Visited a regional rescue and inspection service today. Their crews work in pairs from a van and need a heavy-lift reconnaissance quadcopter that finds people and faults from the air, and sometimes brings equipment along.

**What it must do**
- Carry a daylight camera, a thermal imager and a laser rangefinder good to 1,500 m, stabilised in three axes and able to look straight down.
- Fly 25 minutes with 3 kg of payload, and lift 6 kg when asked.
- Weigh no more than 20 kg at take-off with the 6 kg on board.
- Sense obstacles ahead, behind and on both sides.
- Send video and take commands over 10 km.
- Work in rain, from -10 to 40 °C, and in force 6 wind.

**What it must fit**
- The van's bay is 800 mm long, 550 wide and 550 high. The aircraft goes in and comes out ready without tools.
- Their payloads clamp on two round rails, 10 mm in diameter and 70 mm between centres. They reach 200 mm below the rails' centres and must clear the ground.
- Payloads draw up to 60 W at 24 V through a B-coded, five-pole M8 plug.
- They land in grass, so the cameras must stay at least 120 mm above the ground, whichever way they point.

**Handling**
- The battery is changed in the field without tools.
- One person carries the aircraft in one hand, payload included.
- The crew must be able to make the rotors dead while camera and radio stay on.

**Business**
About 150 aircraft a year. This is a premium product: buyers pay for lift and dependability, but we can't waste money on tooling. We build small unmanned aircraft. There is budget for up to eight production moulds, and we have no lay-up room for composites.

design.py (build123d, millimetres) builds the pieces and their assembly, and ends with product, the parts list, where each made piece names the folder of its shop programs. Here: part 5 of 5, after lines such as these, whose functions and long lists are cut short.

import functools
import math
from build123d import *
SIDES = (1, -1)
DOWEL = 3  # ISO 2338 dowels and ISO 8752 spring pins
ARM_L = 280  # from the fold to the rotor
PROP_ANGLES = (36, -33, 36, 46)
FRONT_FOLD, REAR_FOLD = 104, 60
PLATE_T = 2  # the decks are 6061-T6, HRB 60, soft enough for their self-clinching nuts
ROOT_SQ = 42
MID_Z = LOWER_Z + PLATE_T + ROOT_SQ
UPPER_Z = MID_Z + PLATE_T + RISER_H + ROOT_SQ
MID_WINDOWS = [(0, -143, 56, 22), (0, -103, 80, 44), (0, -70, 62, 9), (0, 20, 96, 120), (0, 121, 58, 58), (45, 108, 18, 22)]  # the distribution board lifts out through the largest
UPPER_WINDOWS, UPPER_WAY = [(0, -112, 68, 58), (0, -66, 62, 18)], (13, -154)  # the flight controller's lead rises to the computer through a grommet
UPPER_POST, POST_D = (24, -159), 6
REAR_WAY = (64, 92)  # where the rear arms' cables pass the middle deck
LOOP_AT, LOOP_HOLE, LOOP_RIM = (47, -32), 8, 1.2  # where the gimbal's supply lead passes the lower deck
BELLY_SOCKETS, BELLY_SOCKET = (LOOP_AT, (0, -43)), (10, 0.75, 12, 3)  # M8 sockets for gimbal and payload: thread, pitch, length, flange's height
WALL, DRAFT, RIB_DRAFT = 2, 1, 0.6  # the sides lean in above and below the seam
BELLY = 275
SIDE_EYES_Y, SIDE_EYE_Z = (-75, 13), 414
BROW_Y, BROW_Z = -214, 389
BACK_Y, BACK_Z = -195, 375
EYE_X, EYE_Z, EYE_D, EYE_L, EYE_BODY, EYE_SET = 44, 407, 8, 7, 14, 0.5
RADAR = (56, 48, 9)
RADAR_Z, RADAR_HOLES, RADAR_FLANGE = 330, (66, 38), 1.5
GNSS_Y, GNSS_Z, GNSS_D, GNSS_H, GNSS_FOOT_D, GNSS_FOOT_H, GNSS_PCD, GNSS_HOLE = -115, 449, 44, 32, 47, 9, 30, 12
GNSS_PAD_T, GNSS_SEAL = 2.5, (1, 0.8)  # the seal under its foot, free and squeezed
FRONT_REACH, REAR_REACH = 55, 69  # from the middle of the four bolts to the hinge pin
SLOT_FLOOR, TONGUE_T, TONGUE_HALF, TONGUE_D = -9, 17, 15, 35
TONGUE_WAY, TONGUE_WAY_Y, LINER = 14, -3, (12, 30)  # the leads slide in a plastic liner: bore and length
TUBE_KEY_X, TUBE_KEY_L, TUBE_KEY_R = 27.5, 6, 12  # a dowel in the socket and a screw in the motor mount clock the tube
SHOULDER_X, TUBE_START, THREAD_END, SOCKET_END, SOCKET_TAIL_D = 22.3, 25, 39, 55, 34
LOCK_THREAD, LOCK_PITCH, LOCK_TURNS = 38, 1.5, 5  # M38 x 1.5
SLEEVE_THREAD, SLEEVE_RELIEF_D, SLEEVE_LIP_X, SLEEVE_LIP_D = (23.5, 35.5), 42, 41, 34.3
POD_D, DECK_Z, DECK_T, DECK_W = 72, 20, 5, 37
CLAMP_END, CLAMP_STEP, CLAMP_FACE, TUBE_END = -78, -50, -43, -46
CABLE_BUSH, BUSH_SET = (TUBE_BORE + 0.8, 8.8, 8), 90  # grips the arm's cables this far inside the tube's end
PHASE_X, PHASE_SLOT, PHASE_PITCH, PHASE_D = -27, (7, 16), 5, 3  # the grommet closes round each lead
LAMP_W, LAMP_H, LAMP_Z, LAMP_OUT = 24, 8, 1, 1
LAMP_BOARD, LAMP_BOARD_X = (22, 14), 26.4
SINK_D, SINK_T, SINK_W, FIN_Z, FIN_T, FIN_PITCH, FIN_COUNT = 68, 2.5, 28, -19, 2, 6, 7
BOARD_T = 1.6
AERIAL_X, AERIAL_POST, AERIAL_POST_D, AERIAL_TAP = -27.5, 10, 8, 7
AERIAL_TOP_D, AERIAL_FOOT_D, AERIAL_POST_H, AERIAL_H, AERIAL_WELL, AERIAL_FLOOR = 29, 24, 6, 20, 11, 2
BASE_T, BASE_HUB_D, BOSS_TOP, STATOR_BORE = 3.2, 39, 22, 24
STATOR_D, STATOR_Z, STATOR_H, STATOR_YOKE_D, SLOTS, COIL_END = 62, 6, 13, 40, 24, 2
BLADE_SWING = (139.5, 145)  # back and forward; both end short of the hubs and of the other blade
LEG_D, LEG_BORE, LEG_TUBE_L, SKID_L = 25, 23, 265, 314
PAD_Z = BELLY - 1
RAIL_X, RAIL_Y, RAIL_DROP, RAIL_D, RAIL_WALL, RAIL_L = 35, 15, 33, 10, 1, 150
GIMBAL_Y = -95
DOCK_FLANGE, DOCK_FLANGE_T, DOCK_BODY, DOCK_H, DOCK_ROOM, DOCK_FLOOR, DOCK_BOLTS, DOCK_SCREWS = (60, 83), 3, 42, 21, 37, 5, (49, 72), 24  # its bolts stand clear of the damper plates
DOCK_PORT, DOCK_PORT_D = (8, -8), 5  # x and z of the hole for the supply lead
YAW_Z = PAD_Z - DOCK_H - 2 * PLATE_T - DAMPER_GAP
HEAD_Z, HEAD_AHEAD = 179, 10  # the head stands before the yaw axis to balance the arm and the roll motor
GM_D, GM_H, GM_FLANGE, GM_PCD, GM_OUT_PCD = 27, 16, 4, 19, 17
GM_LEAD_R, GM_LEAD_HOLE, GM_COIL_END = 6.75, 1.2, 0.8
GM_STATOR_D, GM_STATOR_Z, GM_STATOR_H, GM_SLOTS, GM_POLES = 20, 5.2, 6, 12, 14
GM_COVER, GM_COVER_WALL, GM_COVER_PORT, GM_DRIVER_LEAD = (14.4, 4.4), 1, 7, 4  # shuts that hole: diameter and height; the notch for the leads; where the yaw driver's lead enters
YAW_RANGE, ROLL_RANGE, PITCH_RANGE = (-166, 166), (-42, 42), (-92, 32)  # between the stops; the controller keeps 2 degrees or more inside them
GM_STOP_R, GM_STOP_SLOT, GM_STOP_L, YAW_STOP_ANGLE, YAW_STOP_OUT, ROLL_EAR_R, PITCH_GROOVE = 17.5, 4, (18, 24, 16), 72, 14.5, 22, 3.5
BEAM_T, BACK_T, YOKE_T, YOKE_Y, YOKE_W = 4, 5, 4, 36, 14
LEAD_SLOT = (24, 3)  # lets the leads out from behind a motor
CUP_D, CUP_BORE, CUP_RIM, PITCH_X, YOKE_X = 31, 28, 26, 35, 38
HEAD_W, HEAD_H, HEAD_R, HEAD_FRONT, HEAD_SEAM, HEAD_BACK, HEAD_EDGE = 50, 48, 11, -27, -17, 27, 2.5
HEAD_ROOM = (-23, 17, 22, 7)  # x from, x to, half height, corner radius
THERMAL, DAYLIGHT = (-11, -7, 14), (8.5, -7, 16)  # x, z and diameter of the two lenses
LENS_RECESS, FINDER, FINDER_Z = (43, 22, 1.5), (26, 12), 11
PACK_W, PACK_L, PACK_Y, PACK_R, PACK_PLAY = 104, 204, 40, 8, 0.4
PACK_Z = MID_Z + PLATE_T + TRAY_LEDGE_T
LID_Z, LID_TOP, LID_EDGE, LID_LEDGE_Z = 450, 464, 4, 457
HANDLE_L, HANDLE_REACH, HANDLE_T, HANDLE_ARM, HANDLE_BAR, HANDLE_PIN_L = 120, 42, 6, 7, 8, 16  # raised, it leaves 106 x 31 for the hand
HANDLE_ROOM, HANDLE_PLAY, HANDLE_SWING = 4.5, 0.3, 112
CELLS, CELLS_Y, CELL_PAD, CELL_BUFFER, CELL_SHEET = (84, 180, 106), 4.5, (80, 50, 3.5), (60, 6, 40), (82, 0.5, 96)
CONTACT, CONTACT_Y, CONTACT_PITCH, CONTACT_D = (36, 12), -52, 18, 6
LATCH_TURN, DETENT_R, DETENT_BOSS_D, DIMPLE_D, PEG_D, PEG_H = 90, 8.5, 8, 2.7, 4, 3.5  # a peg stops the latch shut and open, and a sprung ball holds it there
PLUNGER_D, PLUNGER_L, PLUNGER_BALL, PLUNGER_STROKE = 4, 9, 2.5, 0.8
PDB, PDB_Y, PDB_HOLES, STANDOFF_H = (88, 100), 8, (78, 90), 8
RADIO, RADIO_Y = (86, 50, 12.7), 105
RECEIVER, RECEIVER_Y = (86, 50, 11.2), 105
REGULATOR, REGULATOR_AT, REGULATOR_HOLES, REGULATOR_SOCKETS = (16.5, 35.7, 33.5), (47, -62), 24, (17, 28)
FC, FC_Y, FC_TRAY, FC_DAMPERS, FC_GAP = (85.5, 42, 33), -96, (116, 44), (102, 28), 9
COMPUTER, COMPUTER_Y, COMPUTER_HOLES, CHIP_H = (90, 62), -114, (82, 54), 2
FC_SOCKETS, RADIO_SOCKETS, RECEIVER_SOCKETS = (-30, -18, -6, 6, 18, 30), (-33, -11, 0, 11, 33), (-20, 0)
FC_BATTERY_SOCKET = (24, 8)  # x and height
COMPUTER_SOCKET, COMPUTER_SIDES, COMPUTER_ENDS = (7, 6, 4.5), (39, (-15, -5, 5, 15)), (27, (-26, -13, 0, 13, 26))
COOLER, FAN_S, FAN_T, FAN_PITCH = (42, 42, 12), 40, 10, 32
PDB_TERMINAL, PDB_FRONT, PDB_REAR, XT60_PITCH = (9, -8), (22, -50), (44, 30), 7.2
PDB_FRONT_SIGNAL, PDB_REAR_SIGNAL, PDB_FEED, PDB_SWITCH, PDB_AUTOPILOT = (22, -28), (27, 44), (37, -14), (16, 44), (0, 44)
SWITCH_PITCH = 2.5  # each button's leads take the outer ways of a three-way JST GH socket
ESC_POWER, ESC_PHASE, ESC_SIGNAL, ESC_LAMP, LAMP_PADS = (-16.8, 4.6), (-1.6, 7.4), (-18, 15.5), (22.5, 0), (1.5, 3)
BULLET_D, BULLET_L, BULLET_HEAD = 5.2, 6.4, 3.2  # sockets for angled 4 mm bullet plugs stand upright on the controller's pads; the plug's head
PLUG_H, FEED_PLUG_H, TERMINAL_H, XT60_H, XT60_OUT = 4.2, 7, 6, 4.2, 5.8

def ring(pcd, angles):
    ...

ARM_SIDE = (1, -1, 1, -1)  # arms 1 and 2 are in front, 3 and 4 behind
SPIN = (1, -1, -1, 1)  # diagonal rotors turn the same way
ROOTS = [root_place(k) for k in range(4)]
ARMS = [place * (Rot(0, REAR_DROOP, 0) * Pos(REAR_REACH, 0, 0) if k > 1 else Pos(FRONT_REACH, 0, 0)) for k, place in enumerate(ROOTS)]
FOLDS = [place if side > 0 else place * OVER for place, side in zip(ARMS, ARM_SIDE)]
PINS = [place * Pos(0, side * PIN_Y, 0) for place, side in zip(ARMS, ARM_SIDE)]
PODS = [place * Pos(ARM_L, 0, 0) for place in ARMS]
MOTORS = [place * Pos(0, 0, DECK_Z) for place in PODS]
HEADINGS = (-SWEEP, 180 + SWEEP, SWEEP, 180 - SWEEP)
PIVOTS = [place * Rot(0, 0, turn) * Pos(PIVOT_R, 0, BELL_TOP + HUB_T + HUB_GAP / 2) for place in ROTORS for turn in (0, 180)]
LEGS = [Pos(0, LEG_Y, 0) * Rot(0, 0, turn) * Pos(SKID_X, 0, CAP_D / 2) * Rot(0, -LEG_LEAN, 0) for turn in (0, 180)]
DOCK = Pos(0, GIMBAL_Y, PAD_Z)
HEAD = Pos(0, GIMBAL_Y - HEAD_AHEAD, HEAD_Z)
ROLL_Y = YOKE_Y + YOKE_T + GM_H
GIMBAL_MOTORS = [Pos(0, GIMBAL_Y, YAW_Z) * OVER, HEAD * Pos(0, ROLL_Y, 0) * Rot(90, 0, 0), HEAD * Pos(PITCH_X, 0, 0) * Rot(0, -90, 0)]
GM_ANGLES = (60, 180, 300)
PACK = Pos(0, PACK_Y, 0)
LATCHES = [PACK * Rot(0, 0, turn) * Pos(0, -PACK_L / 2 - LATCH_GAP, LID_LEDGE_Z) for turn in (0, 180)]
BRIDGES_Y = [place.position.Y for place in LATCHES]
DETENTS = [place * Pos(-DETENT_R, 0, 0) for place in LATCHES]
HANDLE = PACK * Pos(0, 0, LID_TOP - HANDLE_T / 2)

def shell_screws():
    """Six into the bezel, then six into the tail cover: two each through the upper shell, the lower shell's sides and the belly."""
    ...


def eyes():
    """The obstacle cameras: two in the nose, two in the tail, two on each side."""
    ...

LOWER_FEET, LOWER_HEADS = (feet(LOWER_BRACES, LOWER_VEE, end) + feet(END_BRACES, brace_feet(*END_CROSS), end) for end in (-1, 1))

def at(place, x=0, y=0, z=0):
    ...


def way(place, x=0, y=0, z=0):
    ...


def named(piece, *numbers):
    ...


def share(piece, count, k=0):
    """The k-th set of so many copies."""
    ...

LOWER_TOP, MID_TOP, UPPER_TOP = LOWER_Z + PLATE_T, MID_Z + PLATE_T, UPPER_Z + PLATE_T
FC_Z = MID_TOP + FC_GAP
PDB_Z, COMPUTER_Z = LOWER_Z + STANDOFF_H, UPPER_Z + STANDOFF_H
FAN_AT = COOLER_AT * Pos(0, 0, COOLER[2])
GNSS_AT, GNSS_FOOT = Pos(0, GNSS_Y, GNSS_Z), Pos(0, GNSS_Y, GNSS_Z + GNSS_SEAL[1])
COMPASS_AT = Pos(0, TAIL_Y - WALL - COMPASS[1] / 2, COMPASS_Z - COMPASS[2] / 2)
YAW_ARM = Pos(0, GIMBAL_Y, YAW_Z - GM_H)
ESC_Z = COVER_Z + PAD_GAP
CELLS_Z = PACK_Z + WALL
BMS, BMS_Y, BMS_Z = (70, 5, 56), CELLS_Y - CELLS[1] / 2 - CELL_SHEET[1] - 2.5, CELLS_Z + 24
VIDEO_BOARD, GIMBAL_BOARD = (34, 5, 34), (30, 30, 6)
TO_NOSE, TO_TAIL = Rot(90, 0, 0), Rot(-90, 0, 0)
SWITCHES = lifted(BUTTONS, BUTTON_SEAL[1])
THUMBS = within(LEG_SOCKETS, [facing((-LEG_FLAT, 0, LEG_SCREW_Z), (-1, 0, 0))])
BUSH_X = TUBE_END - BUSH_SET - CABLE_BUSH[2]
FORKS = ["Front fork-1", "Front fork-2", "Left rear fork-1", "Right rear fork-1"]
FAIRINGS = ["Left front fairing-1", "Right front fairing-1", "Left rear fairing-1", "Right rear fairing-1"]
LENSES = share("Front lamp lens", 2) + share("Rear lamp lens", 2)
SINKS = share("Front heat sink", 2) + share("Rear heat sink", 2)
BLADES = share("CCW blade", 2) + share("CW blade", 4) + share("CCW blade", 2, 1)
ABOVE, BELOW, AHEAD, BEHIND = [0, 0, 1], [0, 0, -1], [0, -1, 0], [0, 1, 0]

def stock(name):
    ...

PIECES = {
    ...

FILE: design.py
    "Motor bearing outer": {"bought": "BEARING 688"}, "Motor bearing inner": {"bought": "BEARING 688"}, "Sleeve O-ring": {"bought": "ORING 34x1.5"},
    "Lid insert": {"bought": "INSERT M2x3"}, "Lid screw": stock("ISO10642 M2x6"), "Tee nut": stock("ISO10511 M3"), "Yaw stop nut": stock("ISO10511 M3"), "Yaw stop screw": stock("ISO4762 M3x8"),
    **{name: stock(f"ISO2338 {DOWEL}x{length}") for name, length in (("Tube dowel", TUBE_KEY_L), ("Handle pin", HANDLE_PIN_L), *zip(("Yaw stop pin", "Roll stop pin", "Pitch stop pin"), GM_STOP_L))},
    **{name: stock("ISO7380 M3x8") for name in ("Satellite antenna screw", "Upper post screw", "Brace screw", "Upper brace screw", "Hub screw")},
    **{name: stock("ISO7380 M3x6") for name in ("Shell screw", "Board screw", "Module screw", "Battery socket screw", "Damper plate screw", "Keeper screw", "Tube screw", "Tray screw")},
    "Fairing screw": stock("ISO7380 M3x12"), "Fan screw": stock("ISO7380 M3x16"), "Bridge screw": stock("ISO7380 M3x16"), "Controller screw": stock("ISO7380 M2.5x5"),
    "Shaft screw": stock("ISO7380 M4x8"), "Leg brace screw": stock("ISO7380 M4x10"), "Blade screw": stock("ISO7380 M4x20"), "Dock bolt": stock("ISO7380 M4x30"),
    "Front root bolt": stock("ISO4762 M4x50"), "Rear root bolt": stock("ISO4762 M4x65"), "Motor screw": stock("ISO4762 M4x10"), "Leg socket screw": stock("ISO4762 M4x16"), "Hanger bolt": stock("ISO4762 M4x35"),
    "Pinch screw": stock("ISO4762 M3x16"), "Pod screw": stock("ISO4762 M3x35"), "Tee screw": stock("ISO4762 M3x16"), "Rail screw": stock("ISO4762 M3x10"), "Yaw base screw": stock("ISO4762 M2x5"),
    "Antenna base screw": stock("ISO10642 M3x12"), "Roll base screw": stock("ISO10642 M2x8"), "Gimbal arm screw": stock("ISO10642 M2x6"), "Camera screw": stock("ISO10642 M2x5"),
    "Radar screw": stock("TAPPING 2.9x9.5"), "Battery plug screw": stock("ISO10642 M3x10"),
}
for name, piece in PIECES.items():
    if "bought" not in piece:
        piece.setdefault("folder", name.lower().replace(" ", "_"))


def one(k, *pieces):
    return [f"{piece}-{k + 1}" for piece in pieces]


def motor_fixed(k):
    return one(k, "Gimbal motor base", "Gimbal stator", "Gimbal winding", "Encoder board") + share("Gimbal bearing outer", 2, k)


def motor_moving(k):
    return one(k, "Gimbal motor bell", "Gimbal magnets", "Gimbal shaft", "Gimbal clip", "Encoder magnet") + share("Gimbal bearing inner", 2, k) + share("Gimbal shim", 2, k)


BODIES = {
    "frame": ["Lower deck-1"],
    "battery": one(0, "Battery case", "Battery lid", "Cell stack", "Cell insulator", "Battery manager", "Battery plug", "Cell pad", "Cell buffer") + share("Lid insert", 4) + share("Lid screw", 4)
    + share("Cell cushion", 4) + share("Cell stop", 4) + share("Battery plug screw", 2),
    "battery handle": ["Battery handle-1", *share("Handle pin", 2)], "front ball": ["Latch ball-1"], "rear ball": ["Latch ball-2"],
    "front latch": ["Battery latch-1"], "rear latch": ["Battery latch-2"], "power button": ["Switch button-1"], "safety button": ["Switch button-2"], "fan": ["Fan rotor-1"],
    "yaw arm": motor_moving(0) + one(0, "Yaw arm", "Yaw stop pin", "Roll stop pin", "Motor cover") + motor_fixed(1) + share("Gimbal arm screw", 3, 1) + share("Roll base screw", 3),
    "roll yoke": motor_moving(1) + one(0, "Roll yoke", "Pitch stop pin") + ["Motor cover-2"] + motor_fixed(2) + share("Gimbal arm screw", 3, 2) + share("Gimbal arm screw", 3),
    "camera": motor_moving(2) + one(0, "Camera body", "Camera face", "Camera cap", "Thermal imager", "Daylight camera", "Rangefinder", "Video board") + share("Camera screw", 5)}
ENDS = ("front", "rear")
JOINTS = [
    {"name": "gimbal yaw", "type": "hinge", "on": "frame", "moves": "yaw arm", "at": at(GIMBAL_MOTORS[0], z=GM_H / 2), "axis": ABOVE, "range": list(YAW_RANGE)},
    {"name": "gimbal roll", "type": "hinge", "on": "yaw arm", "moves": "roll yoke", "at": at(GIMBAL_MOTORS[1], z=GM_H / 2), "axis": AHEAD, "range": list(ROLL_RANGE)},
    {"name": "gimbal pitch", "type": "hinge", "on": "roll yoke", "moves": "camera", "at": at(GIMBAL_MOTORS[2], z=GM_H / 2), "axis": [-1, 0, 0], "range": list(PITCH_RANGE)},
    {"name": "fan", "type": "hinge", "on": "frame", "moves": "fan", "at": at(FAN_AT), "axis": ABOVE},
    *[{"name": f"{end} latch", "type": "hinge", "on": "frame", "moves": f"{end} latch", "at": at(LATCHES[k]), "axis": ABOVE, "range": [0, LATCH_TURN], "holds_by": one(k, "Latch spring washer", "Battery latch")} for k, end in enumerate(ENDS)],
    *[{"name": f"{end} ball", "type": "slide", "on": "frame", "moves": f"{end} ball", "at": at(DETENTS[k]), "axis": BELOW, "range": [0, PLUNGER_STROKE]} for k, end in enumerate(ENDS)],
    *[{"name": name, "type": "slide", "on": "frame", "moves": name, "at": at(SWITCHES[k], z=2), "axis": AHEAD, "range": [0, 2.5], "holds_by": one(k, "Switch body", "Switch button")} for k, name in enumerate(("power button", "safety button"))],
    {"name": "battery", "type": "slide", "on": "frame", "moves": "battery", "at": at(PACK, z=PACK_Z), "axis": ABOVE, "range": [0, LID_TOP - PACK_Z], "comes_out": True, "holds_by": "hand", "after": {"front latch": LATCH_TURN, "rear latch": LATCH_TURN}},
    {"name": "battery handle", "type": "hinge", "on": "battery", "moves": "battery handle", "at": at(HANDLE), "axis": AHEAD, "range": [0, HANDLE_SWING], "holds_by": "hand"}]
FOLLOWERS = [{"joint": f"{end} ball", "between": one(k, "Latch ball", "Battery latch"), "toward": -1} for k, end in enumerate(ENDS)]
DRIVES = [{"joint": joint, "by": one(k, "Gimbal stator", "Gimbal magnets"), "rated": 0.03, "peak": 0.06, "speed": 90, "brake": False} for k, joint in enumerate(("gimbal yaw", "gimbal roll", "gimbal pitch"))]
DRIVES.append({"joint": "fan", "by": ["Fan frame-1", "Fan rotor-1"], "rated": 0.0005, "peak": 0.001, "speed": 36000, "brake": False})
STOPS = [{"joint": joint, "at": end, "between": pair} for joint, ends, pair in (
    ("gimbal yaw", YAW_RANGE, one(0, "Yaw stop pin", "Yaw stop screw")), ("gimbal roll", ROLL_RANGE, one(0, "Roll yoke", "Roll stop pin")), ("gimbal pitch", PITCH_RANGE, one(0, "Camera body", "Pitch stop pin")),
    ("battery handle", (0, HANDLE_SWING), one(0, "Battery handle", "Battery lid")), *((f"{end} latch", (0, LATCH_TURN), [f"Battery latch-{k + 1}", "Upper shell-1"]) for k, end in enumerate(ENDS))) for end in ends]
JOINS = [
    ["Well seal-1", "Upper shell-1", "glue"], ["Left inlet filter-1", "Upper shell-1", "glue"], ["Right inlet filter-1", "Upper shell-1", "glue"], ["Outlet filter-1", "Tail cover-1", "glue"],
    ["Left gasket-1", "Lower shell-1", "glue"], ["Right gasket-1", "Lower shell-1", "glue"], ["Nose camera-1", "Nose bezel-1", "glue"], ["Computer heat sink-1", "Vision computer-1", "glue"],
    *[[copy, host, "glue"] for copy, host in zip(share("Obstacle camera", 8), ["Nose bezel-1"] * 2 + ["Tail cover-1"] * 2 + ["Left stereo bar-1"] * 2 + ["Right stereo bar-1"] * 2)],
    ["Left stereo bar-1", "Upper shell-1", "glue"], ["Right stereo bar-1", "Upper shell-1", "glue"], ["Compass-1", "Tail cover-1", "glue"],
    *[[copy, "Cell stack-1", "glue"] for copy in share("Cell cushion", 4)], *[[copy, "Cell insulator-1", "glue"] for copy in share("Cell stop", 4)],
    *[[copy, host, "press"] for copies, host in (
        (share("Shell insert", 6), "Nose bezel-1"), (share("Shell insert", 6, 1), "Tail cover-1"),
        (share("Root nut", 8) + share("Payload nut", 8) + share("Board standoff", 4), "Lower deck-1"), (share("Root nut", 8, 1) + share("Tray nut", 4), "Middle deck-1"),
        (share("Board standoff", 4, 1), "Upper deck-1"), (["Camera cap-1"], "Camera body-1"), (share("Lid insert", 4), "Battery lid-1"), (share("Handle pin", 2), "Battery handle-1"),
        (one(0, "Yaw stop pin", "Roll stop pin"), "Yaw arm-1"), (["Pitch stop pin-1"], "Roll yoke-1")) for copy in copies],
    *[[copy, host, "snap"] for copies, hosts in (
        (share("Avionics damper", 4), ("Middle deck-1", "Avionics tray-1")), (share("Gimbal damper", 4), ("Upper damper plate-1", "Lower damper plate-1")), (share("Grommet", 2), ("Middle deck-1",)),
        ([*share("Belly plug", 8), "Belly grommet-1"], ("Lower shell-1",)), (["Small grommet-1"], ("Lower deck-1",)), (["Small grommet-2"], ("Upper deck-1",)),
        (["Dock grommet-1"], ("Gimbal dock-1",)))
      for copy in copies for host in hosts],
    ["Cell pad-1", "Battery lid-1", "glue"], ["Cell buffer-1", "Battery case-1", "glue"], ["Cell insulator-1", "Cell stack-1", "glue"], ["Battery manager-1", "Cell insulator-1", "glue"], ["Cell stack-1", "Battery case-1", "glue"],
    ["Dock seal-1", "Gimbal dock-1", "glue"], ["Yaw motor cover-1", "Lower damper plate-1", "glue"], ["Motor cover-1", "Yaw arm-1", "glue"], ["Motor cover-2", "Roll yoke-1", "glue"],
    ["Gimbal controller-1", "Gimbal dock-1", "glue"], ["Video board-1", "Camera body-1", "glue"],
    *[[copy, "Camera face-1", "glue"] for copy in one(0, "Thermal imager", "Daylight camera", "Rangefinder")]]


def put(copies, source=None, travel=20):
    copies = [copies] if isinstance(copies, str) else copies
    return {"put": copies, **({"from": source, "travel": travel} if source else {})}


def group(name, *steps):
    return {"group": name, "steps": list(steps)}


def bearing(name, n, source):
    return put(named(name + " outer", n) + named(name + " inner", n), source, 10)


BUILD_ARMS, FIT_ARMS, FIT_PROPELLERS, BUILD_GIMBAL, FIT_LEGS = [], [], [], [], []
STOWED = [{}, {}, {}, {}]  # sleeve run back, hub across the arm, both blades laid along it
for k in range(4):
    n, side = k + 1, ARM_SIDE[k]
    arm, sleeve, rotor, fold = f"arm {n}", f"sleeve {n}", f"rotor {n}", f"fold {n}"
    up, down, out, inward = way(ARMS[k], z=1), way(ARMS[k], z=-1), way(ARMS[k], 1), way(ARMS[k], -1)
    aerial = one(k, "Antenna base", "Antenna grommet", "Antenna jack", "Antenna jack nut", "Rod antenna") + share("Antenna base screw", 2, k) if k < 2 else []
    BODIES[arm] = (one(k, "Arm socket", "Hinge pin", "Cable liner", "Tube dowel", "Tube screw", "Bearing spring washer", "Arm tube", "Cable bush", "Motor mount", "Phase grommet", "Pod cover", "Lamp board", "Thermal pad", "Speed controller", "Motor base", "Stator core", "Stator winding") + [LENSES[k], SINKS[k]] + aerial
                   + [copy for piece, count in (("Pinch screw", 2), ("Pod screw", 4), ("Controller screw", 2), ("Motor screw", 4), ("Motor bearing outer", 2)) for copy in share(piece, count, k)])
    BODIES[sleeve] = one(k, "Lock sleeve", "Sleeve O-ring")
    BODIES[rotor] = (one(k, "Motor bell", "Flux ring", "Rotor magnets", "Motor shaft", "Shaft shim", "Bearing spacer", "Shaft washer", "Shaft screw", "Lower hub", "Upper hub")
                     + [copy for piece, count in (("Motor bearing inner", 2), ("Hub screw", 4), ("Blade bush", 2), ("Blade spring washer", 2), ("Blade washer", 2), ("Blade screw", 2)) for copy in share(piece, count, k)])
    STOWED[k] = {sleeve: 360 * LOCK_TURNS, rotor: SPIN[k] * (HEADINGS[k] + 90 - PROP_ANGLES[k]) % 360, f"blade {n}a": 94 * SPIN[k], f"blade {n}b": -94 * SPIN[k]}
    JOINTS += [  # the sleeve locks the open arm; run back, it leaves the arm to swing against the pin's friction, and at last comes off its thread onto the tube
        {"name": fold, "type": "hinge", "on": "frame", "moves": arm, "at": at(PINS[k]), "axis": way(ARMS[k], z=side), "range": [0, (FRONT_FOLD, REAR_FOLD)[k // 2]], "after": STOWED[k], "holds_by": one(k, "Hinge barrel", "Hinge pin")},
        {"name": sleeve, "type": "screw", "on": arm, "moves": sleeve, "at": at(ARMS[k], THREAD_END), "axis": out, "pitch": LOCK_PITCH, "range": [0, 360 * math.ceil((THREAD_END - SLEEVE_THREAD[0]) / LOCK_PITCH)],
         "comes_out": True, "holds_by": one(k, "Sleeve O-ring", "Arm socket")},
        {"name": rotor, "type": "hinge", "on": arm, "moves": rotor, "at": at(MOTORS[k], z=BOSS_TOP / 2), "axis": way(MOTORS[k], z=SPIN[k])}]
    STOPS += [{"joint": fold, "at": 0, "between": [f"Arm socket-{n}", FORKS[k]]}, {"joint": fold, "at": (FRONT_FOLD, REAR_FOLD)[k // 2], "between": [f"Arm socket-{n}", FORKS[k]]},
              {"joint": sleeve, "at": 0, "between": [f"Lock sleeve-{n}", FORKS[k]]}]
    DRIVES.append({"joint": rotor, "by": one(k, "Stator core", "Rotor magnets"), "rated": 1.2, "peak": 2.5, "speed": 36000, "brake": False})
    for b, letter in enumerate("ab", 2 * k):
        BODIES[f"blade {n}{letter}"] = [BLADES[b]]
        JOINTS.append({"name": f"blade {n}{letter}", "type": "hinge", "on": rotor, "moves": f"blade {n}{letter}", "at": at(PIVOTS[b]), "axis": way(ARMS[k], z=SPIN[k]), "range": [-BLADE_SWING[0], BLADE_SWING[1]],
                       "holds_by": [f"Blade spring washer-{b + 1}", BLADES[b]]})
    JOINS += [*[[copy, f"Arm socket-{n}", "press"] for copy in one(k, "Hinge pin", "Cable liner", "Tube dowel")], *[[copy, FORKS[k], "press"] for copy in one(k, "Hinge barrel", "Hinge bush")],
              [f"Motor bearing outer-{2 * k + 1}", f"Motor base-{n}", "press"],
              [*one(k, "Arm tube", "Arm socket"), "glue"], [*one(k, "Arm tube", "Motor mount"), "clamp"], [*one(k, "Cable bush", "Arm tube"), "press"], [LENSES[k], f"Pod cover-{n}", "glue"], [*one(k, "Lamp board", "Pod cover"), "glue"],
              [*one(k, "Stator core", "Motor base"), "glue"], [*one(k, "Motor shaft", "Motor bell"), "press"], [*one(k, "Flux ring", "Motor bell"), "glue"], [*one(k, "Rotor magnets", "Flux ring"), "glue"],
              [*one(k, "Phase grommet", "Motor mount"), "snap"], *([[f"Antenna grommet-{n}", SINKS[k], "snap"]] if aerial else [])]
    BUILD_ARMS += [
        group(f"bell {n}", put(f"Motor bell-{n}"), put(f"Motor shaft-{n}", up, 35), put(f"Flux ring-{n}", down), put(f"Rotor magnets-{n}", down), put(f"Shaft shim-{n}", down, 30)),
        group(f"motor {n}", put(f"Motor base-{n}"), bearing("Motor bearing", 2 * k + 1, down), put(one(k, "Bearing spacer", "Bearing spring washer"), up),
              bearing("Motor bearing", 2 * k + 2, up), put(one(k, "Stator core", "Stator winding"), up, 25),
              put(f"@bell {n}", up, 30), put(f"Shaft washer-{n}", down), put(f"Shaft screw-{n}", down)),
        group(f"cover {n}", put(f"Pod cover-{n}"), put(f"Lamp board-{n}", up, 30), put(LENSES[k], out)),
        *([group(f"antenna base {n}", put(f"Antenna base-{n}"), put(f"Antenna jack-{n}", up, 35), put(f"Antenna jack nut-{n}", down))] if aerial else []),
        group(f"sink {n}", put(SINKS[k]), *([put(f"Antenna grommet-{n}", up), put(f"@antenna base {n}", down), put(share("Antenna base screw", 2, k), up)] if aerial else []),
              put(f"Thermal pad-{n}", up), put(f"Speed controller-{n}", up), put(share("Controller screw", 2, k), up)),
        group(f"pod {n}", put(f"Motor mount-{n}"), put(f"Phase grommet-{n}", up), put(f"@motor {n}", up), put(share("Motor screw", 4, k), down)),
        group(f"lock {n}", put(f"Lock sleeve-{n}"), put(f"Sleeve O-ring-{n}", out)),
        group(f"boom {n}", put(f"Arm socket-{n}"), put(f"Cable liner-{n}", inward, 35), put(f"Tube dowel-{n}", way(FOLDS[k], z=1)), put(f"@lock {n}", out, 45), put(f"Arm tube-{n}", out, 35)),
        group(f"propeller {n}", put(f"Lower hub-{n}"), put(share("Blade bush", 2, k), up), put(share("Blade spring washer", 2, k), up), put(BLADES[2 * k:2 * k + 2], up),
              put(share("Blade washer", 2, k), up), put(f"Upper hub-{n}", up), put(share("Blade screw", 2, k), up, 25))]
    FIT_ARMS += [
        put(f"Hinge bush-{n}", up), put(FAIRINGS[k], out, 85), put(f"Fairing screw-{2 * k + 1}", up), put(f"Fairing screw-{2 * k + 2}", down), put(f"@boom {n}", out, 40), put(one(k, "Hinge barrel", "Hinge pin"), down, 45),
        # The loom is now drawn from the fuselage out through the open tube. Its coils are laid, the split bush is closed round it, and both are pushed in with a sleeve.
        put(f"Cable bush-{n}", out, BUSH_SET + 20), put(f"@pod {n}", out, 40), put(f"Tube screw-{n}", down), put(share("Pinch screw", 2, k), up, 30),
        # The controller is plugged up while its heat sink hangs under the cover.
        put(f"@cover {n}", down, 40), put(f"@sink {n}", down), put(share("Pod screw", 4, k), down, 40)]
    FIT_PROPELLERS += [put(f"@propeller {n}", up), put(share("Hub screw", 4, k), up)]

for k, place in enumerate(GIMBAL_MOTORS):
    n, out, back = k + 1, way(place, z=1), way(place, z=-1)
    JOINS += [*[[copy, f"Gimbal motor base-{n}", "press"] for copy in share("Gimbal bearing outer", 2, k)], *[[copy, f"Gimbal shaft-{n}", "glue"] for copy in share("Gimbal bearing inner", 2, k)],
              [*one(k, "Gimbal stator", "Gimbal motor base"), "glue"], [*one(k, "Encoder board", "Gimbal motor base"), "glue"], [*one(k, "Gimbal shaft", "Gimbal motor bell"), "press"],
              [*one(k, "Gimbal magnets", "Gimbal motor bell"), "glue"], [*one(k, "Encoder magnet", "Gimbal shaft"), "glue"]]
    BUILD_GIMBAL += [
        group(f"gimbal bell {n}", put(f"Gimbal motor bell-{n}"), put(f"Gimbal shaft-{n}", out), put(f"Gimbal magnets-{n}", back), put(f"Gimbal shim-{2 * k + 2}", back)),
        group(f"gimbal motor {n}", put(f"Gimbal motor base-{n}"), bearing("Gimbal bearing", 2 * k + 1, back), bearing("Gimbal bearing", 2 * k + 2, out), put(one(k, "Gimbal stator", "Gimbal winding"), out),
              put(f"@gimbal bell {n}", out), put(f"Gimbal shim-{2 * k + 1}", back), put(f"Gimbal clip-{n}", back), put(f"Encoder magnet-{n}", back), put(f"Encoder board-{n}", back))]
BUILD_GIMBAL += [
    group("sensors", put("Camera face-1"), *[put(copy, BEHIND, 30) for copy in one(0, "Thermal imager", "Daylight camera", "Rangefinder")]),
    group("head", put("Camera body-1"), put("@gimbal motor 3", [1, 0, 0]), put(share("Camera screw", 3), [-1, 0, 0], 55), put("Video board-1", AHEAD, 50), put("@sensors", AHEAD, 40),
          put("Camera screw-4", ABOVE), put("Camera screw-5", BELOW), put("Camera cap-1", [-1, 0, 0])),
    group("yoke", put("Roll yoke-1"), put("Pitch stop pin-1", [1, 0, 0]), put("@gimbal motor 2", BEHIND), put(share("Gimbal arm screw", 3, 2), AHEAD, 10)),
    group("lower plate", put("Lower damper plate-1"), put("Yaw stop screw-1", BELOW), put("Yaw stop nut-1", ABOVE)),
    group("upper plate", put("Upper damper plate-1"), put(share("Keeper post", 2), BELOW), put(share("Keeper screw", 2), ABOVE)),
    group("yaw stage", put("Yaw arm-1"), put("Yaw stop pin-1", ABOVE), put("Roll stop pin-1", BEHIND, 30), put("@gimbal motor 1", ABOVE), put(share("Gimbal arm screw", 3, 1), BELOW),
          put("@lower plate", ABOVE), put(share("Yaw base screw", 3), ABOVE), put("Yaw motor cover-1", ABOVE))]
FIT_GIMBAL = [  # once hung, it comes off in one piece with its dock: four bolts and two plugs
    put("@upper plate", BELOW), put(share("Damper plate screw", 4), BELOW), put(share("Gimbal damper", 4), BELOW), put("@yaw stage", BELOW, 30), put(share("Keeper washer", 2), BELOW), put(share("Keeper screw", 2, 1), BELOW),
    put("@yoke", AHEAD, 30), put(share("Roll base screw", 3), BEHIND), put("@head", [-1, 0, 0], 60), put(share("Gimbal arm screw", 3), [1, 0, 0]), put("Motor cover-1", BEHIND), put("Motor cover-2", [1, 0, 0], 10)]

for k, place in enumerate(LEGS):
    n, up, down, front = k + 1, way(place, z=1), way(place, z=-1), way(place, y=-1)
    JOINS += [[*one(k, "Leg plug", "Leg tube"), "glue"], [*one(k, "Leg tube", "Skid tee"), "glue"], [*one(k, "Tee pin", "Skid tee"), "press"], [*one(k, "Plug pin", "Leg plug"), "press"],
              [*one(k, "Skid tube", "Skid tee"), "glue"], *[[copy, f"Skid tube-{n}", "press"] for copy in share("Skid cap", 2, k)]]
    FIT_LEGS += [group(f"leg {n}", put(f"Skid tee-{n}"), put(f"Skid tube-{n}", front, SKID_L), put(f"Skid cap-{2 * k + 1}", front), put(f"Skid cap-{2 * k + 2}", way(place, y=1)), put(f"Leg tube-{n}", up, 40),
                       put(f"Tee pin-{n}", front, 30), put(f"Tee screw-{n}", front, 30), put(f"Tee nut-{n}", way(place, y=1)), put(f"Leg plug-{n}", up, 30), put(f"Plug pin-{n}", front, 30)),
                 put(f"@leg {n}", down, 50), put(f"Leg thumb screw-{n}", way(THUMBS[k], z=1), 18)]

def order():
    screws, cameras, brace_screws = shell_screws(), eyes(), share("Brace screw", len(LOWER_FEET + LOWER_HEADS))
    radial = lambda piece, *numbers: [put(f"{piece}-{n}", way(screws[n - 1], z=1), 10) for n in numbers]
    return [
        group("nose", put("Nose bezel-1"), *radial("Shell insert", *range(1, 7)), put("Radar cover-1", AHEAD, 40), put("Radar-1", BEHIND), put(share("Radar screw", 4), BEHIND),
              put(["Nose camera-1", *share("Obstacle camera", 2)], BEHIND, 30)),
        group("tail", put("Tail cover-1"), *radial("Shell insert", *range(7, 13)), put([*share("Obstacle camera", 2, 1), "Outlet filter-1", "Compass-1"], AHEAD, 40), put(share("Switch seal", 2), BEHIND),
              *[put(one(k, "Switch body", "Switch button"), BEHIND, 40) for k in range(2)], put(share("Switch nut", 2), AHEAD, 40)),
        group("lower deck", put("Lower deck-1"), put(share("Root nut", 8) + share("Board standoff", 4), BELOW), put([*share("Payload nut", 8), "Small grommet-1"], ABOVE), put(share("Lower brace", 4) + share("End brace", 2), ABOVE),
              put(brace_screws[:len(LOWER_FEET)], BELOW), put(["Radio-1", "Avionics regulator-1", "Payload regulator-1"], ABOVE), put(share("Module screw", 8), BELOW)),
        group("autopilot", put("Avionics tray-1"), put("Flight controller-1", ABOVE), put(share("Module screw", 4, 3), BELOW), put(share("Avionics damper", 4), BELOW)),
        group("middle deck", put("Middle deck-1"), put(share("Root nut", 8, 1) + share("Tray nut", 4), BELOW), put(share("Grommet", 2), ABOVE), put(["Satellite receiver-1", "Battery socket-1"], BELOW, 25),
              put(share("Module screw", 4, 2) + share("Battery socket screw", 2), ABOVE), put(share("Upper post", 2) + share("Upper brace", 2) + ["Tail brace-1"], ABOVE),
              put(share("Upper post screw", 2) + share("Upper brace screw", 6), BELOW), put("@autopilot", ABOVE, 65)),
        group("upper deck", put("Upper deck-1"), put(share("Board standoff", 4, 1), BELOW), put(["Small grommet-2", "Vision computer-1"], ABOVE), put(share("Board screw", 4, 1), ABOVE), put("Computer heat sink-1", ABOVE),
              put(["Fan frame-1", "Fan rotor-1"], ABOVE), put(share("Fan screw", 4), ABOVE)),
        *[group(name.lower(), put(f"{name}-1"), *[put(f"Obstacle camera-{k + 1}", way(cameras[k], z=-1)) for k in (first, first + 1)]) for name, first in (("Left stereo bar", 4), ("Right stereo bar", 6))],
        group("canopy", put("Upper shell-1"), put("Well seal-1", ABOVE), put("Left inlet filter-1", [-1, 0, 0]), put("Right inlet filter-1", [1, 0, 0]),
              put("@left stereo bar", way(cameras[4], z=-1)), put("@right stereo bar", way(cameras[6], z=-1)), *[put(one(k, "Latch plunger", "Latch ball"), BELOW, 12) for k in range(2)],
              put("Antenna seal-1", ABOVE), put("Satellite antenna-1", ABOVE), put(share("Satellite antenna screw", 3), BELOW)),
        group("lid", put("Battery lid-1"), put(share("Lid insert", 2), BEHIND), put(share("Lid insert", 2, 1), AHEAD), put("Cell pad-1", BELOW), put("Battery handle-1", ABOVE), put("Handle pin-1", AHEAD), put("Handle pin-2", BEHIND)),
        group("cells", put("Cell stack-1"), put("Cell insulator-1", AHEAD), put(["Battery manager-1", *share("Cell stop", 4)], AHEAD), put(share("Cell cushion", 2), [1, 0, 0]), put(share("Cell cushion", 2, 1), [-1, 0, 0])),
        group("pack", put("Battery case-1"), put(["Battery plug-1", "Cell buffer-1"], ABOVE, 110), put(share("Battery plug screw", 2), BELOW), put("@cells", ABOVE, 110), put("@lid", ABOVE),
              put(share("Lid screw", 2), BEHIND), put(share("Lid screw", 2, 1), AHEAD)),
        *BUILD_ARMS, *BUILD_GIMBAL,
        put("Lower shell-1"), put(share("Belly plug", 8) + one(0, "Belly grommet", "Belly socket", "Payload socket"), BELOW), put(one(0, "Belly socket nut", "Payload socket nut") + share("Column sleeve", 8), ABOVE, 25),
        put("@nose", ABOVE, 130), *radial("Shell screw", 3, 4, 5, 6), put("@tail", ABOVE, 140), *radial("Shell screw", 9, 10, 11, 12), put("@lower deck", ABOVE, 170),
        group("dock", put("Gimbal dock-1"), put(["Gimbal controller-1", "Dock seal-1"], ABOVE), put("Dock grommet-1", BEHIND)), put("@dock", BELOW), put(share("Dock bolt", 4), BELOW, 35),
        put(share("Payload hanger", 2), BELOW), put(share("Hanger bolt", 4), BELOW, 40),
        *[put(f"Leg socket-{k + 1}", way(place, z=-1), 50) for k, place in enumerate(LEGS)], put(share("Leg brace", 4), ABOVE, 100), put(share("Leg socket screw", 8), ABOVE, 50),
        put("Distribution board-1", ABOVE, 150), put(share("Board screw", 4), ABOVE),
        *[put(FORKS[k], way(ROOTS[k], 1), 80) for k in (0, 1)], put("@middle deck", ABOVE, 130), put(brace_screws[len(LOWER_FEET):] + share("Leg brace screw", 4), ABOVE), put(share("Front root bolt", 8), ABOVE, 55),
        put(share("Root riser", 8), ABOVE, 70), *[put(FORKS[k], way(ROOTS[k], 1), 80) for k in (2, 3)],
        put("@upper deck", ABOVE, 60), put(share("Upper post screw", 2, 1) + share("Upper brace screw", 2, 3), ABOVE), put(share("Rear root bolt", 8), ABOVE, 70),
        put(share("Latch bridge", 2), ABOVE), put(share("Bridge screw", 4) + share("Latch post", 2), ABOVE),
        *FIT_ARMS, put("Battery tray-1", ABOVE, 110), put(share("Tray screw", 4), ABOVE),  # the tray covers the distribution board once the looms are plugged into it
        put(["Left gasket-1", "Right gasket-1"], ABOVE), put("@canopy", ABOVE, 80), *radial("Shell screw", 1, 2, 7, 8),
        *FIT_LEGS, put(share("Payload rail", 2), BEHIND, RAIL_L), put(named("Rail screw", 1, 3), [1, 0, 0], 12), put(named("Rail screw", 2, 4), [-1, 0, 0], 12),
        *FIT_GIMBAL, *FIT_PROPELLERS, put(share("Rod antenna", 2), BELOW, 15),
        put("@pack", ABOVE, 125), put(share("Post O-ring", 2), ABOVE), put(share("Battery latch", 2), ABOVE), put(share("Latch spring washer", 2), ABOVE), put(share("Latch screw", 2), ABOVE)]


# ---- Cables

RED, SHEATH, SIGNAL, COAX = "red rubber", "black rubber", "dark grey rubber", "#8a5a3a plastic"
MAIN_D, POWER_D, FEED_D, DATA_D, COAX_D, FINE_D = 6.3, 3.4, 3, 2.4, 2, 1.2  # 8 and 14 AWG silicone wire, then sheathed leads
BEND = 3.2  # diameters
STRAND = 1.9  # how far each of an arm's cables lies from their middle, sideways and up
COIL_R, COIL_STEPS = 11.5, 9  # a loose coil on each side of an arm's bush holds 40 mm of slack: folding draws 22 from the inner one, and the outer one lets the heat sink hang 50 below the pod
PDB_TOP, ESC_TOP = PDB_Z + BOARD_T, ESC_Z + BOARD_T
BULLET_Z = ESC_TOP + BULLET_L + BULLET_HEAD / 2
PHASE_LOOP = ((PHASE_X, 0), (3, 13), (21.5, 13), (21.5, -6.5), (9, -6.5))  # x, z: the phase leads' slack for that drop
LAMP_LOOP = ((22.5, 14, -2.8), (14, 15, 8), (-2, 15, 8), (-2, 23, 9.5), (10, 22, 9.5), (25.8, 8, 9.5))  # and the lamp's, which lies over the capacitors
TRUNK_Z = LOWER_TOP + ROOT_SQ / 2 + 5  # the leads run along under the middle deck at this height
FRONT_WAY_Y, BACK_WAY_Y = MID_WINDOWS[0][1], MID_WINDOWS[2][1]  # the middle deck's windows before and behind the flight controller
SOCKET_DEPTH, OVER_BRIDGE = 4, 418  # the side and tail cameras' leads cross the latch bridges' legs at this height


def cable(d, finish, *runs):
    """A cable along the corners of runs (body, corners), each corner rounded."""
    corners = [(body, Vector(*point)) for body, points in runs for point in points]
    ways = [(b - a).normalized() for (_, a), (_, b) in zip(corners, corners[1:])]
    through = [(*corners[0], ways[0])]
    for (body, point), before, after in zip(corners[1:], ways, ways[1:]):
        back = BEND * d * math.tan(math.radians(before.get_angle(after)) / 2)
        through += [(body, point - before * back, before), (body, point + after * back, after)] if back > 0.2 else [(body, point, after)]
    through.append((*corners[-1], ways[-1]))
    return {"d": d, "finish": finish, "through": [[body, [round(v, 2) for v in point], [round(v, 3) for v in along]] for body, point, along in through]}


def fixed(d, finish, *corners):
    return cable(d, finish, ("frame", corners))


def on(place, *points):
    return [at(place, *point) for point in points]


def rising(spot, z, height=PLUG_H):
    """Out of an upright plug on the distribution board, up to z."""
    return [(spot[0], spot[1] + PDB_Y, PDB_TOP + height), (spot[0], spot[1] + PDB_Y, z)]


def from_radio(x, z):
    face, level_z = RADIO_Y - RADIO[1] / 2, LOWER_TOP + RADIO[2] / 2
    return [(x, face + SOCKET_DEPTH, level_z), (x, face - 10, level_z), (x, face - 10, z)]


def from_receiver(x, z):
    face, level_z = RECEIVER_Y - RECEIVER[1] / 2, MID_Z - RECEIVER[2] / 2
    return [(x, face + SOCKET_DEPTH, level_z), (x, face - 12, level_z), (x, face - 30, z)]


def from_regulator(side, end, row, out):
    """side 1: the payload's; end 1: its back."""
    x, face, z = side * REGULATOR_AT[0], REGULATOR_AT[1] + end * REGULATOR[1] / 2, LOWER_TOP + REGULATOR_SOCKETS[row]
    return [(x, face - end * SOCKET_DEPTH, z), (x, face + end * out, z)]


def from_autopilot(n, z, y=FRONT_WAY_Y, x=None):
    level_z = FC_Z + PLATE_T + FC[2] / 2
    return [(FC_SOCKETS[n], FC_Y - FC[1] / 2 + SOCKET_DEPTH, level_z), (FC_SOCKETS[n], y, level_z), (FC_SOCKETS[n] if x is None else x, y, z)]


COMPUTER_PLUG_Z = COMPUTER_Z + BOARD_T + COMPUTER_SOCKET[2] / 2


def from_computer_end(end, n, y):
    x = COMPUTER_ENDS[1][n]
    return [(x, COMPUTER_Y + end * (COMPUTER_ENDS[0] + COMPUTER_SOCKET[1] / 2), COMPUTER_PLUG_Z), (x, y, COMPUTER_PLUG_Z)]


def from_computer_side(side, n, x):
    y = COMPUTER_Y + COMPUTER_SIDES[1][n]
    return [(side * (COMPUTER_SIDES[0] + COMPUTER_SOCKET[0] / 2), y, COMPUTER_PLUG_Z), (side * x, y, COMPUTER_PLUG_Z)]


def coil(first, last, y, z, hand):
    """One and a half loose turns along x, from y, z to the opposite side."""
    step, start = (last - first) / (COIL_STEPS + 2), math.degrees(math.atan2(z, y))
    turns = ring(2 * COIL_R, [start + hand * 540 * n / COIL_STEPS for n in range(1, COIL_STEPS)])
    return [(first, y, z), *((first + step * n, *spot) for n, spot in enumerate(turns, 2)), (last, -y, -z)]


def arm_cables(k):
    """Supply, throttle and aerial leads through the fork, the tongue and the tube; they slide in the tongue's liner as the arm folds.

    A braided sleeve, not drawn, laces them from the fork into the tube, so that they push back as one when the arm opens."""
    side, arm, pod, reach = ARM_SIDE[k], f"arm {k + 1}", PODS[k], (FRONT_REACH, REAR_REACH)[k // 2]
    plug_z, (way_x, way_y), cables = PDB_TOP + XT60_H, REAR_WAY, []

    def along(d, finish, start, y, z, *end):
        bore = on(ARMS[k], (-reach - (42 if k < 2 else 27), y, z), (-reach, y, z))
        bush = ARM_L + BUSH_X
        tongue = on(ARMS[k], (SLOT_FLOOR - 6, y + side * TONGUE_WAY_Y, z), (TUBE_START + 2, y + side * TONGUE_WAY_Y, z), *coil(TUBE_START + 14, bush - 4, y, z, 1), *coil(bush + CABLE_BUSH[2] + 4, ARM_L + TUBE_END, -y, -z, -1))
        cables.append(cable(d, finish, ("frame", [*start, *bore]), (arm, [*tongue, *on(pod, *end)])))

    def upward(x, y):
        return [(side * (way_x + x), way_y + y, TRUNK_Z - 3), (side * (way_x + x), way_y + y, MID_TOP + 13)]

    for pole, finish in ((1, RED), (-1, SHEATH)):
        pin, y = pole * XT60_PITCH / 2, pole * ESC_POWER[1]
        if k < 2:
            start = [(side * PDB_FRONT[0] + pin, PDB_Y + PDB_FRONT[1] - XT60_OUT - run, plug_z) for run in (0, 25)]
        else:
            lane = way_x + 12 - side * pole * STRAND
            start = [(side * x, PDB_Y + PDB_REAR[1] + side * pin, plug_z) for x in (PDB_REAR[0] + XT60_OUT, lane)] + [(side * lane, way_y - 18, plug_z)] + upward(-side * pole * STRAND, STRAND)
        along(POWER_D, finish, start, pole * STRAND, -STRAND, (CLAMP_FACE + 6, pole * STRAND, -STRAND), (AERIAL_X, y, BULLET_Z), (ESC_POWER[0] - BULLET_D / 2, y, BULLET_Z))
    x, y = (PDB_FRONT_SIGNAL, PDB_REAR_SIGNAL)[k // 2]
    along(DATA_D, SIGNAL, rising((side * x, y), TRUNK_Z - 3) + [(side * way_x, way_y - 22, TRUNK_Z - 3), *upward(0, -STRAND)] * (k > 1), -STRAND, STRAND,
          (CLAMP_FACE + 5, -STRAND, 6), (AERIAL_X - 3, ESC_SIGNAL[1] - 5, 6), (*ESC_SIGNAL, 6), (*ESC_SIGNAL, ESC_TOP + PLUG_H))
    if k < 2:
        x = side * RADIO_SOCKETS[-1]
        along(COAX_D, COAX, from_radio(x, TRUNK_Z - 2) + [(x - side * 5, REGULATOR_AT[1], TRUNK_Z - 2)], STRAND, STRAND, (AERIAL_X, 0, STRAND), (AERIAL_X, 0, FIN_Z + AERIAL_FLOOR - AERIAL_H + 9))
    for n in (-1, 0, 1):  # the winding's three ends
        lane, row = n * PHASE_PITCH, n * ESC_PHASE[1]
        loop = [(x, y, z) for (x, z), y in zip(PHASE_LOOP, (lane, lane, lane, row, row))]
        cables.append(cable(PHASE_D, SHEATH, (arm, on(pod, (PHASE_X, lane, DECK_Z + STATOR_Z - COIL_END), *loop, (ESC_PHASE[0] + BULLET_D / 2, row, BULLET_Z)))))
    for pole, finish in ((1, RED), (-1, SHEATH)):
        plug, pad, loop = (ESC_LAMP[0], pole * FINE_D / 2), (LAMP_BOARD_X - FINE_D / 2, pole * LAMP_PADS[0]), [(x, pole * y, z) for x, y, z in LAMP_LOOP]
        cables.append(cable(FINE_D, finish, (arm, on(pod, (*plug, ESC_TOP + PLUG_H), (*plug, loop[0][2]), *loop, (*pad, loop[-1][2]), (*pad, LAMP_Z + LAMP_PADS[1])))))
    return cables


def battery_cables():
    front, top = PACK_Y + BMS_Y - BMS[1] / 2 - MAIN_D / 2, BMS_Z + BMS[2]
    cables = [cable(DATA_D / 2, SIGNAL, ("battery", [(0, PACK_Y + BMS_Y, top), (0, PACK_Y + BMS_Y + 1.8 + CELL_SHEET[1], top + 18)])),  # cell taps and thermistor
              cable(DATA_D, SIGNAL, ("battery", [(0, PACK_Y + BMS_Y, BMS_Z), (0, PACK_Y + BMS_Y, CELLS_Z + 14)]))]  # the manager's data
    x, socket_z, plug_z = FC_BATTERY_SOCKET[0], MID_Z - 3, FC_Z + PLATE_T + FC_BATTERY_SOCKET[1]
    cables.append(fixed(DATA_D, SIGNAL, (6, CONTACT_Y - CONTACT[1] / 2, socket_z), (6, FC_Y + 14, socket_z), (x, FC_Y - 14, socket_z), (x, FRONT_WAY_Y + 6, socket_z), (x, FRONT_WAY_Y + 6, plug_z), (x, FC_Y - FC[1] / 2 + SOCKET_DEPTH, plug_z)))
    for pole, finish in ((1, RED), (-1, SHEATH)):
        x, z = pole * CONTACT_PITCH / 2, MID_Z - 6 - MAIN_D / 2
        cables += [cable(MAIN_D, finish, ("battery", [(x, front, top - 18), (x, front, top + 5), (x, front + BMS[1] + CELL_SHEET[1], top + 19)])),
                   cable(MAIN_D, finish, ("battery", [(x, front, CELLS_Z + 14), (x, front, BMS_Z + 12)])),
                   fixed(MAIN_D, finish, (x, CONTACT_Y + CONTACT_D / 2 + 0.5, z), *rising((pole * PDB_TERMINAL[0], PDB_TERMINAL[1]), z, TERMINAL_H - 1.5)[::-1])]
    return cables


def avionics_cables():
    cameras, low = eyes(), LOWER_TOP + REGULATOR_SOCKETS[0]
    behind = lambda place, depth=EYE_SET + EYE_L + 5: on(place, (0, 0, -depth - 14), (0, 0, -depth))
    radar_y, receiver_z, outlet = BACK_Y + WALL + RADAR[2], MID_Z - RECEIVER[2] / 2, BELLY_SOCKETS[1]
    cables = [
        fixed(DATA_D, SIGNAL, at(COMPASS_AT), (0, at(COMPASS_AT)[1], receiver_z), (0, RECEIVER_Y + RECEIVER[1] / 2 - SOCKET_DEPTH, receiver_z)),
        fixed(FEED_D, SHEATH, *from_regulator(1, -1, 0, 18), (14, FC_Y - 3, LOWER_TOP + 7), (*outlet, LOWER_TOP + 3), (*outlet, BELLY + BELLY_SOCKET[2])),
        fixed(FEED_D, SHEATH, *from_regulator(-1, -1, 0, 18), (-14, FC_Y - 22, low), *from_autopilot(0, low, FRONT_WAY_Y + 3, -14)[::-1]),
        fixed(FEED_D, SHEATH, *from_regulator(-1, -1, 1, 22), (COMPUTER_ENDS[1][1], BACK_WAY_Y - 32, TRUNK_Z + 2), (COMPUTER_ENDS[1][1], BACK_WAY_Y, TRUNK_Z + 2), *from_computer_end(1, 1, BACK_WAY_Y)[::-1]),
        fixed(DATA_D, SHEATH, *from_regulator(-1, 1, 0, 8), (-REGULATOR_AT[0], -8, TRUNK_Z + 4), *from_radio(RADIO_SOCKETS[1], TRUNK_Z + 4)[::-1]),
        fixed(DATA_D, SIGNAL, *from_autopilot(1, TRUNK_Z + 2), *from_receiver(RECEIVER_SOCKETS[0], TRUNK_Z + 2)[::-1]),
        fixed(FEED_D, SIGNAL, *from_autopilot(2, TRUNK_Z - 3), (0, CONTACT_Y, TRUNK_Z - 3), *rising(PDB_AUTOPILOT, TRUNK_Z - 3)[::-1]),
        fixed(DATA_D, SIGNAL, *from_autopilot(3, TRUNK_Z), (0, CONTACT_Y, TRUNK_Z), *from_radio(RADIO_SOCKETS[2], TRUNK_Z)[::-1]),
        fixed(DATA_D, SIGNAL, *from_autopilot(4, RADAR_Z), (FC_SOCKETS[4], radar_y, RADAR_Z)),
        fixed(DATA_D, SIGNAL, *from_autopilot(5, UPPER_Z - 10, *UPPER_WAY[::-1]), *from_computer_end(-1, 3, UPPER_WAY[1])[::-1]),
        fixed(DATA_D, SIGNAL, *from_computer_end(1, 4, BACK_WAY_Y), (COMPUTER_ENDS[1][4], BACK_WAY_Y, TRUNK_Z + 2), *from_radio(RADIO_SOCKETS[3], TRUNK_Z + 2)[::-1]),
        fixed(DATA_D, SIGNAL, *from_computer_end(1, 3, BACK_WAY_Y), (COMPUTER_ENDS[1][3], BACK_WAY_Y, TRUNK_Z + 4), (0, GIMBAL_Y, LOWER_TOP + 5), at(DOCK, z=DOCK_FLOOR - DOCK_H + GIMBAL_BOARD[2])),
        fixed(COAX_D, COAX, *on(GNSS_FOOT, (0, 4, -GNSS_PAD_T - 3.5), (0, 29, -GNSS_PAD_T - 3.5)), (0, GNSS_Y + 29, OVER_BRIDGE + 4), (0, BACK_WAY_Y, OVER_BRIDGE - 6), (0, BACK_WAY_Y, TRUNK_Z + 3),
              *from_receiver(RECEIVER_SOCKETS[1], TRUNK_Z + 3)[::-1]),
        fixed(DATA_D, SIGNAL, *from_computer_end(-1, 2, UPPER_POST[1] - 8), *behind(Pos(0, BROW_Y, EYE_Z) * TO_NOSE, EYE_SET + EYE_L + 8))]
    for n, side in enumerate(SIDES):
        feed_z = LOWER_TOP + REGULATOR_SOCKETS[1]
        cables += [
            fixed(FEED_D, SHEATH, *rising((side * PDB_FEED[0], PDB_FEED[1]), feed_z, FEED_PLUG_H), *from_regulator(side, 1, 1, 14)[::-1]),
            fixed(COAX_D, SIGNAL, *from_computer_end(-1, 2 + 2 * side, UPPER_POST[1]), *behind(cameras[n])),
            fixed(COAX_D, SIGNAL, *from_computer_side(side, 1, 64), *behind(cameras[4 + 2 * n])),
            fixed(COAX_D, SIGNAL, *from_computer_side(side, 2, 60), (side * 60, BRIDGES_Y[0] - 12, OVER_BRIDGE), (side * 60, SIDE_EYES_Y[1] - 30, OVER_BRIDGE), *behind(cameras[5 + 2 * n])),
            fixed(COAX_D, SIGNAL, *from_computer_side(side, 3, 56), (side * 56, BRIDGES_Y[0] - 8, OVER_BRIDGE), (side * 56, BRIDGES_Y[1] + 8, OVER_BRIDGE), *behind(cameras[2 + n]))]
        for pole, finish in ((1, RED), (-1, SHEATH)):  # power and safety switch, and the fan
            (x, y, z), fan = at(SWITCHES[n], 4 * pole, 0, -33), (COMPUTER_Y + COMPUTER_SIDES[1][0] + pole * FINE_D / 2, at(FAN_AT)[2] + FAN_T / 2)
            cables.append(fixed(FINE_D, finish, (x, y, z), (x + pole, y - 13, z), (x + pole, y - 13, TRUNK_Z - 5), *rising((side * PDB_SWITCH[0] + pole * SWITCH_PITCH / 2, PDB_SWITCH[1]), TRUNK_Z - 5)[::-1]))
            if side > 0:
                socket = COMPUTER_SIDES[0] + COMPUTER_SOCKET[0] / 2
                cables.append(fixed(FINE_D, finish, (FAN_S / 2, *fan), (socket + 6, *fan), (socket + 6, fan[0], COMPUTER_PLUG_Z), (socket, fan[0], COMPUTER_PLUG_Z)))
    return cables


LOOP_Z = 229  # the gimbal's supply lead hangs in a loop under the payload rail
BOW_REACH, BOW_PITCH, BOW_RISE = 3.5, 1.3, (2, 4.8)  # the four leads that cross the dampers lie side by side in a slack bow: how far it stands out, and its two bends over the yaw motor's cover


def gimbal_cables():
    """Each motor has a lead to its driver; the further ones and the camera's pass through the hollow shafts, where they twist."""
    yaw, roll, pitch = GIMBAL_MOTORS
    board_z, port = DOCK_FLOOR - DOCK_H, DOCK_PORT[1]
    back, side = ROLL_Y + BACK_T + 2, YOKE_X + 2

    def bow(lane, x, y):
        """From the controller's underside into the yaw motor's cover; it stays slack when the gimbal hangs on its keepers."""
        row, top, cover = lane * BOW_PITCH, board_z - FINE_D / 2, YAW_Z + PLATE_T + GM_COVER[1] - PAD_Z
        return on(DOCK, (row, y - BOW_REACH, top), (row, y + BOW_REACH, top), (row, y + BOW_REACH, cover + BOW_RISE[1]), (x, y, cover + BOW_RISE[0]), (x, y, cover - GM_COVER_WALL))

    cables = [fixed(FEED_D, SHEATH, from_regulator(1, 1, 0, 0)[0], (*LOOP_AT, LOWER_TOP + REGULATOR_SOCKETS[0]), (*LOOP_AT, BELLY + BELLY_SOCKET[2])),
              fixed(FEED_D, SHEATH, (*LOOP_AT, BELLY - BELLY_SOCKET[3]), (*LOOP_AT, LOOP_Z), (DOCK_PORT[0] + 8, LOOP_AT[1] - 14, LOOP_Z),
                    *on(DOCK, (DOCK_PORT[0], DOCK_BODY / 2 + 24, port), (DOCK_PORT[0], DOCK_BODY / 2 - 6, port), (DOCK_PORT[0], 0, board_z + GIMBAL_BOARD[2] + FEED_D / 2))),
              fixed(FINE_D, SHEATH, *bow(2, GM_DRIVER_LEAD, 0), at(yaw, GM_DRIVER_LEAD, 0, 0.2))]

    def over_yaw_arm(lane, x, y):
        return ("frame", bow(lane, x, y)), ("yaw arm", on(YAW_ARM, (x, y, y - BEAM_T), (x, 11, y - BEAM_T), (x, LEAD_SLOT[0] - 1, y + 2.7), (x, back - HEAD_AHEAD + y, y + 2.7)))

    def round_yoke(z):
        return ("yaw arm", on(HEAD, (0, back, z))), ("roll yoke", on(HEAD, (0, YOKE_Y, z), (11, YOKE_Y, z), (LEAD_SLOT[0] - 1, YOKE_Y + YOKE_T + 2, z), (side, YOKE_Y + YOKE_T + 2, z)))

    half = FINE_D / 2 + 0.02
    cables += [cable(FINE_D, SHEATH, *over_yaw_arm(0, 0, -half - 0.1), ("yaw arm", on(HEAD, (2.6, back, -1), (2.6, ROLL_Y - 0.2, -1)))),
               cable(FINE_D, SHEATH, *over_yaw_arm(1, half, 0.35), *round_yoke(half), ("roll yoke", on(HEAD, (side, -1, 2.6), (PITCH_X - 0.2, -1, 2.6)))),
               cable(FINE_D, SHEATH, *over_yaw_arm(-1, -half, 0.35), *round_yoke(-half), ("roll yoke", on(HEAD, (side, 0, -half))),
                     ("camera", on(HEAD, (HEAD_ROOM[1] - 6, 0, 0), (HEAD_ROOM[1] - 6, HEAD_BACK - 3 - VIDEO_BOARD[1], 0))))]
    for body, place in zip(("frame", "yaw arm", "roll yoke"), GIMBAL_MOTORS):  # each winding's three ends, potted in their hole
        cables += [cable(0.45, finish, (body, on(place, (GM_LEAD_R + x, y, 1), (GM_LEAD_R + x, y, GM_STATOR_Z - GM_COIL_END)))) for (x, y), finish in zip(ring(0.6, GM_ANGLES), (RED, SHEATH, SIGNAL))]
    for x, y, z in ((THERMAL[0], HEAD_SEAM + 22, THERMAL[1]), (DAYLIGHT[0], HEAD_SEAM + 11, DAYLIGHT[1]), (0, HEAD_FRONT + 40.6, FINDER_Z)):
        cables.append(cable(COAX_D, SIGNAL, ("camera", on(HEAD, (x, y, z), (x, HEAD_BACK - 3 - VIDEO_BOARD[1], z)))))
    return cables


def spun(turns):
    return {f"rotor {n}": 360 * turns for n in range(1, 5)}


ALL_STOWED = {joint: value + (360 * 10 if joint.startswith("rotor") else 0) for pose in STOWED for joint, value in pose.items()}

if __name__ == "__main__":
    product = {
        "name": "Spear-350A heavy-lift reconnaissance quadcopter",
        "yearly": 150,
        "pieces": PIECES, "bodies": BODIES, "joins": JOINS, "joints": JOINTS, "stops": STOPS, "followers": FOLLOWERS,
        "bends": [["Well seal-1", "Battery lid-1"], ["Well seal-1", "Battery case-1"]], "drives": DRIVES, "order": order(),
        # Battery, 44.4 V 18 Ah, 85 A steadily and 180 A for ten seconds: cells, battery manager, blind-mate plug, two 8 AWG leads, distribution board with its shunt.
        #   The plug is at one end of the pack, so a pack put in the wrong way round stands proud and makes no contact.
        #   The manager reports each cell's voltage and the pack's heat by the plug's data contacts, so the flight controller turns home long before the protection would open.
        # Motor rail, 44.4 V, 4 x 41 A in bursts (6000 rpm, 90 N each), 41 A in all in the hover with 3 kg (3750 rpm): the safety button on the tail switches its return and so stops all four rotors.
        #   The button first charges the links' 2880 uF through 11.75 ohm (4.3 A at most); the main transistors are held off until 5 V is left across them, and the charge gives up after 0.5 s.
        #   Each speed controller has two 14 AWG leads from an XT60 outlet, an opto-isolated throttle lead, three phase leads to its motor and two 12 V leads to its lamp; supply and phases end in angled 4 mm bullet plugs, pushed in from above.
        #   There the throttle lead ends in a three-way JST SH plug (1 signal, 2 empty, 3 return) and the lamp's leads in a two-way one (1 plus, 2 minus), so they can't be swapped.
        #   It holds its motor to 45 A by its shunt, also on a full pack or with the rotor blocked, and eases off when hot. Its link is 4 x 180 uF of polymer capacitors, good for 20 A of ripple.
        # Avionics feed and payload feed, 44.4 V, each with a 5 A fuse and a transistor of its own: the power button switches both.
        #   Each button's leads end in a three-way JST GH plug (1 and 3 the contact, 2 empty), the throttle leads beside them in two-way ones, so they can't be swapped.
        #   While it is airborne the flight controller bridges both buttons through two optocouplers, so a broken lead or contact stops nothing.
        #   Avionics regulator, 5 V 5 A: flight controller, and through it radar, satellite receiver and compass. 12 V 5 A: radio and vision computer, and through it fan and nine cameras.
        #   Payload regulator, 24 V 3 A: the B-coded socket before the rails (1 and 2 plus, 3 and 4 minus). 12 V: the gimbal's A-coded socket (1 plus, 3 minus),
        #   its controller, and from it one lead to each motor's driver and encoder (1.5 A) and one to the video board with its three sensors.
        # Signals: flight controller to distribution board (throttles, volts, amps, hold), battery, radio, receiver, radar and computer; receiver to compass; computer to radio and gimbal;
        #   coax to the three antennas, with a 2 mm snap-on plug at the inner end.
        # Sheathed and coaxial leads carry their own return, and are drawn as one cable each, without their plugs
        "cables": [*battery_cables(), *(lead for k in range(4) for lead in arm_cables(k)), *avionics_cables(), *gimbal_cables()],
        # It sheds rain but is not watertight: nose and tail lap without a seal, the fairings only shroud the forks' openings, and what gets in leaves by the legs' ports and four drains in the belly.
        # The satellite antenna's foot, the phase leads, the gimbal's lead, dock and motors are sealed; motor bases, pods and battery tray drain; distribution board and speed controllers are varnished.
        "balances": True,
        "tools": [{"on": "Payload rail-1", "at": [0, RAIL_Y, PAD_Z - RAIL_DROP], "payload_kg": 6}],
        "carries": [{"on": share("Payload rail", 2), "newtons": 60}],
        "show": [
            {"move": {**spun(3), "fan": 1080, "gimbal yaw": 90, "gimbal pitch": -45, "gimbal roll": 20}, "seconds": 1.2, "steady": True},
            {"move": {**spun(7), "fan": 2520, "gimbal yaw": -90, "gimbal pitch": -90, "gimbal roll": -20}, "seconds": 1.6, "steady": True},
            {"move": {**spun(10), "fan": 3600, "gimbal yaw": 0, "gimbal pitch": 0, "gimbal roll": 0}, "seconds": 1.2, "steady": True},
            {"move": ALL_STOWED, "seconds": 1.2},
            {"move": {"fold 1": FRONT_FOLD, "fold 2": FRONT_FOLD, "fold 3": REAR_FOLD, "fold 4": REAR_FOLD}, "seconds": 1.3}],
        "spec": {"grams": 10100, "volts": 44.4, "watts": 1800, "run_hours": 25 / 60},
    }
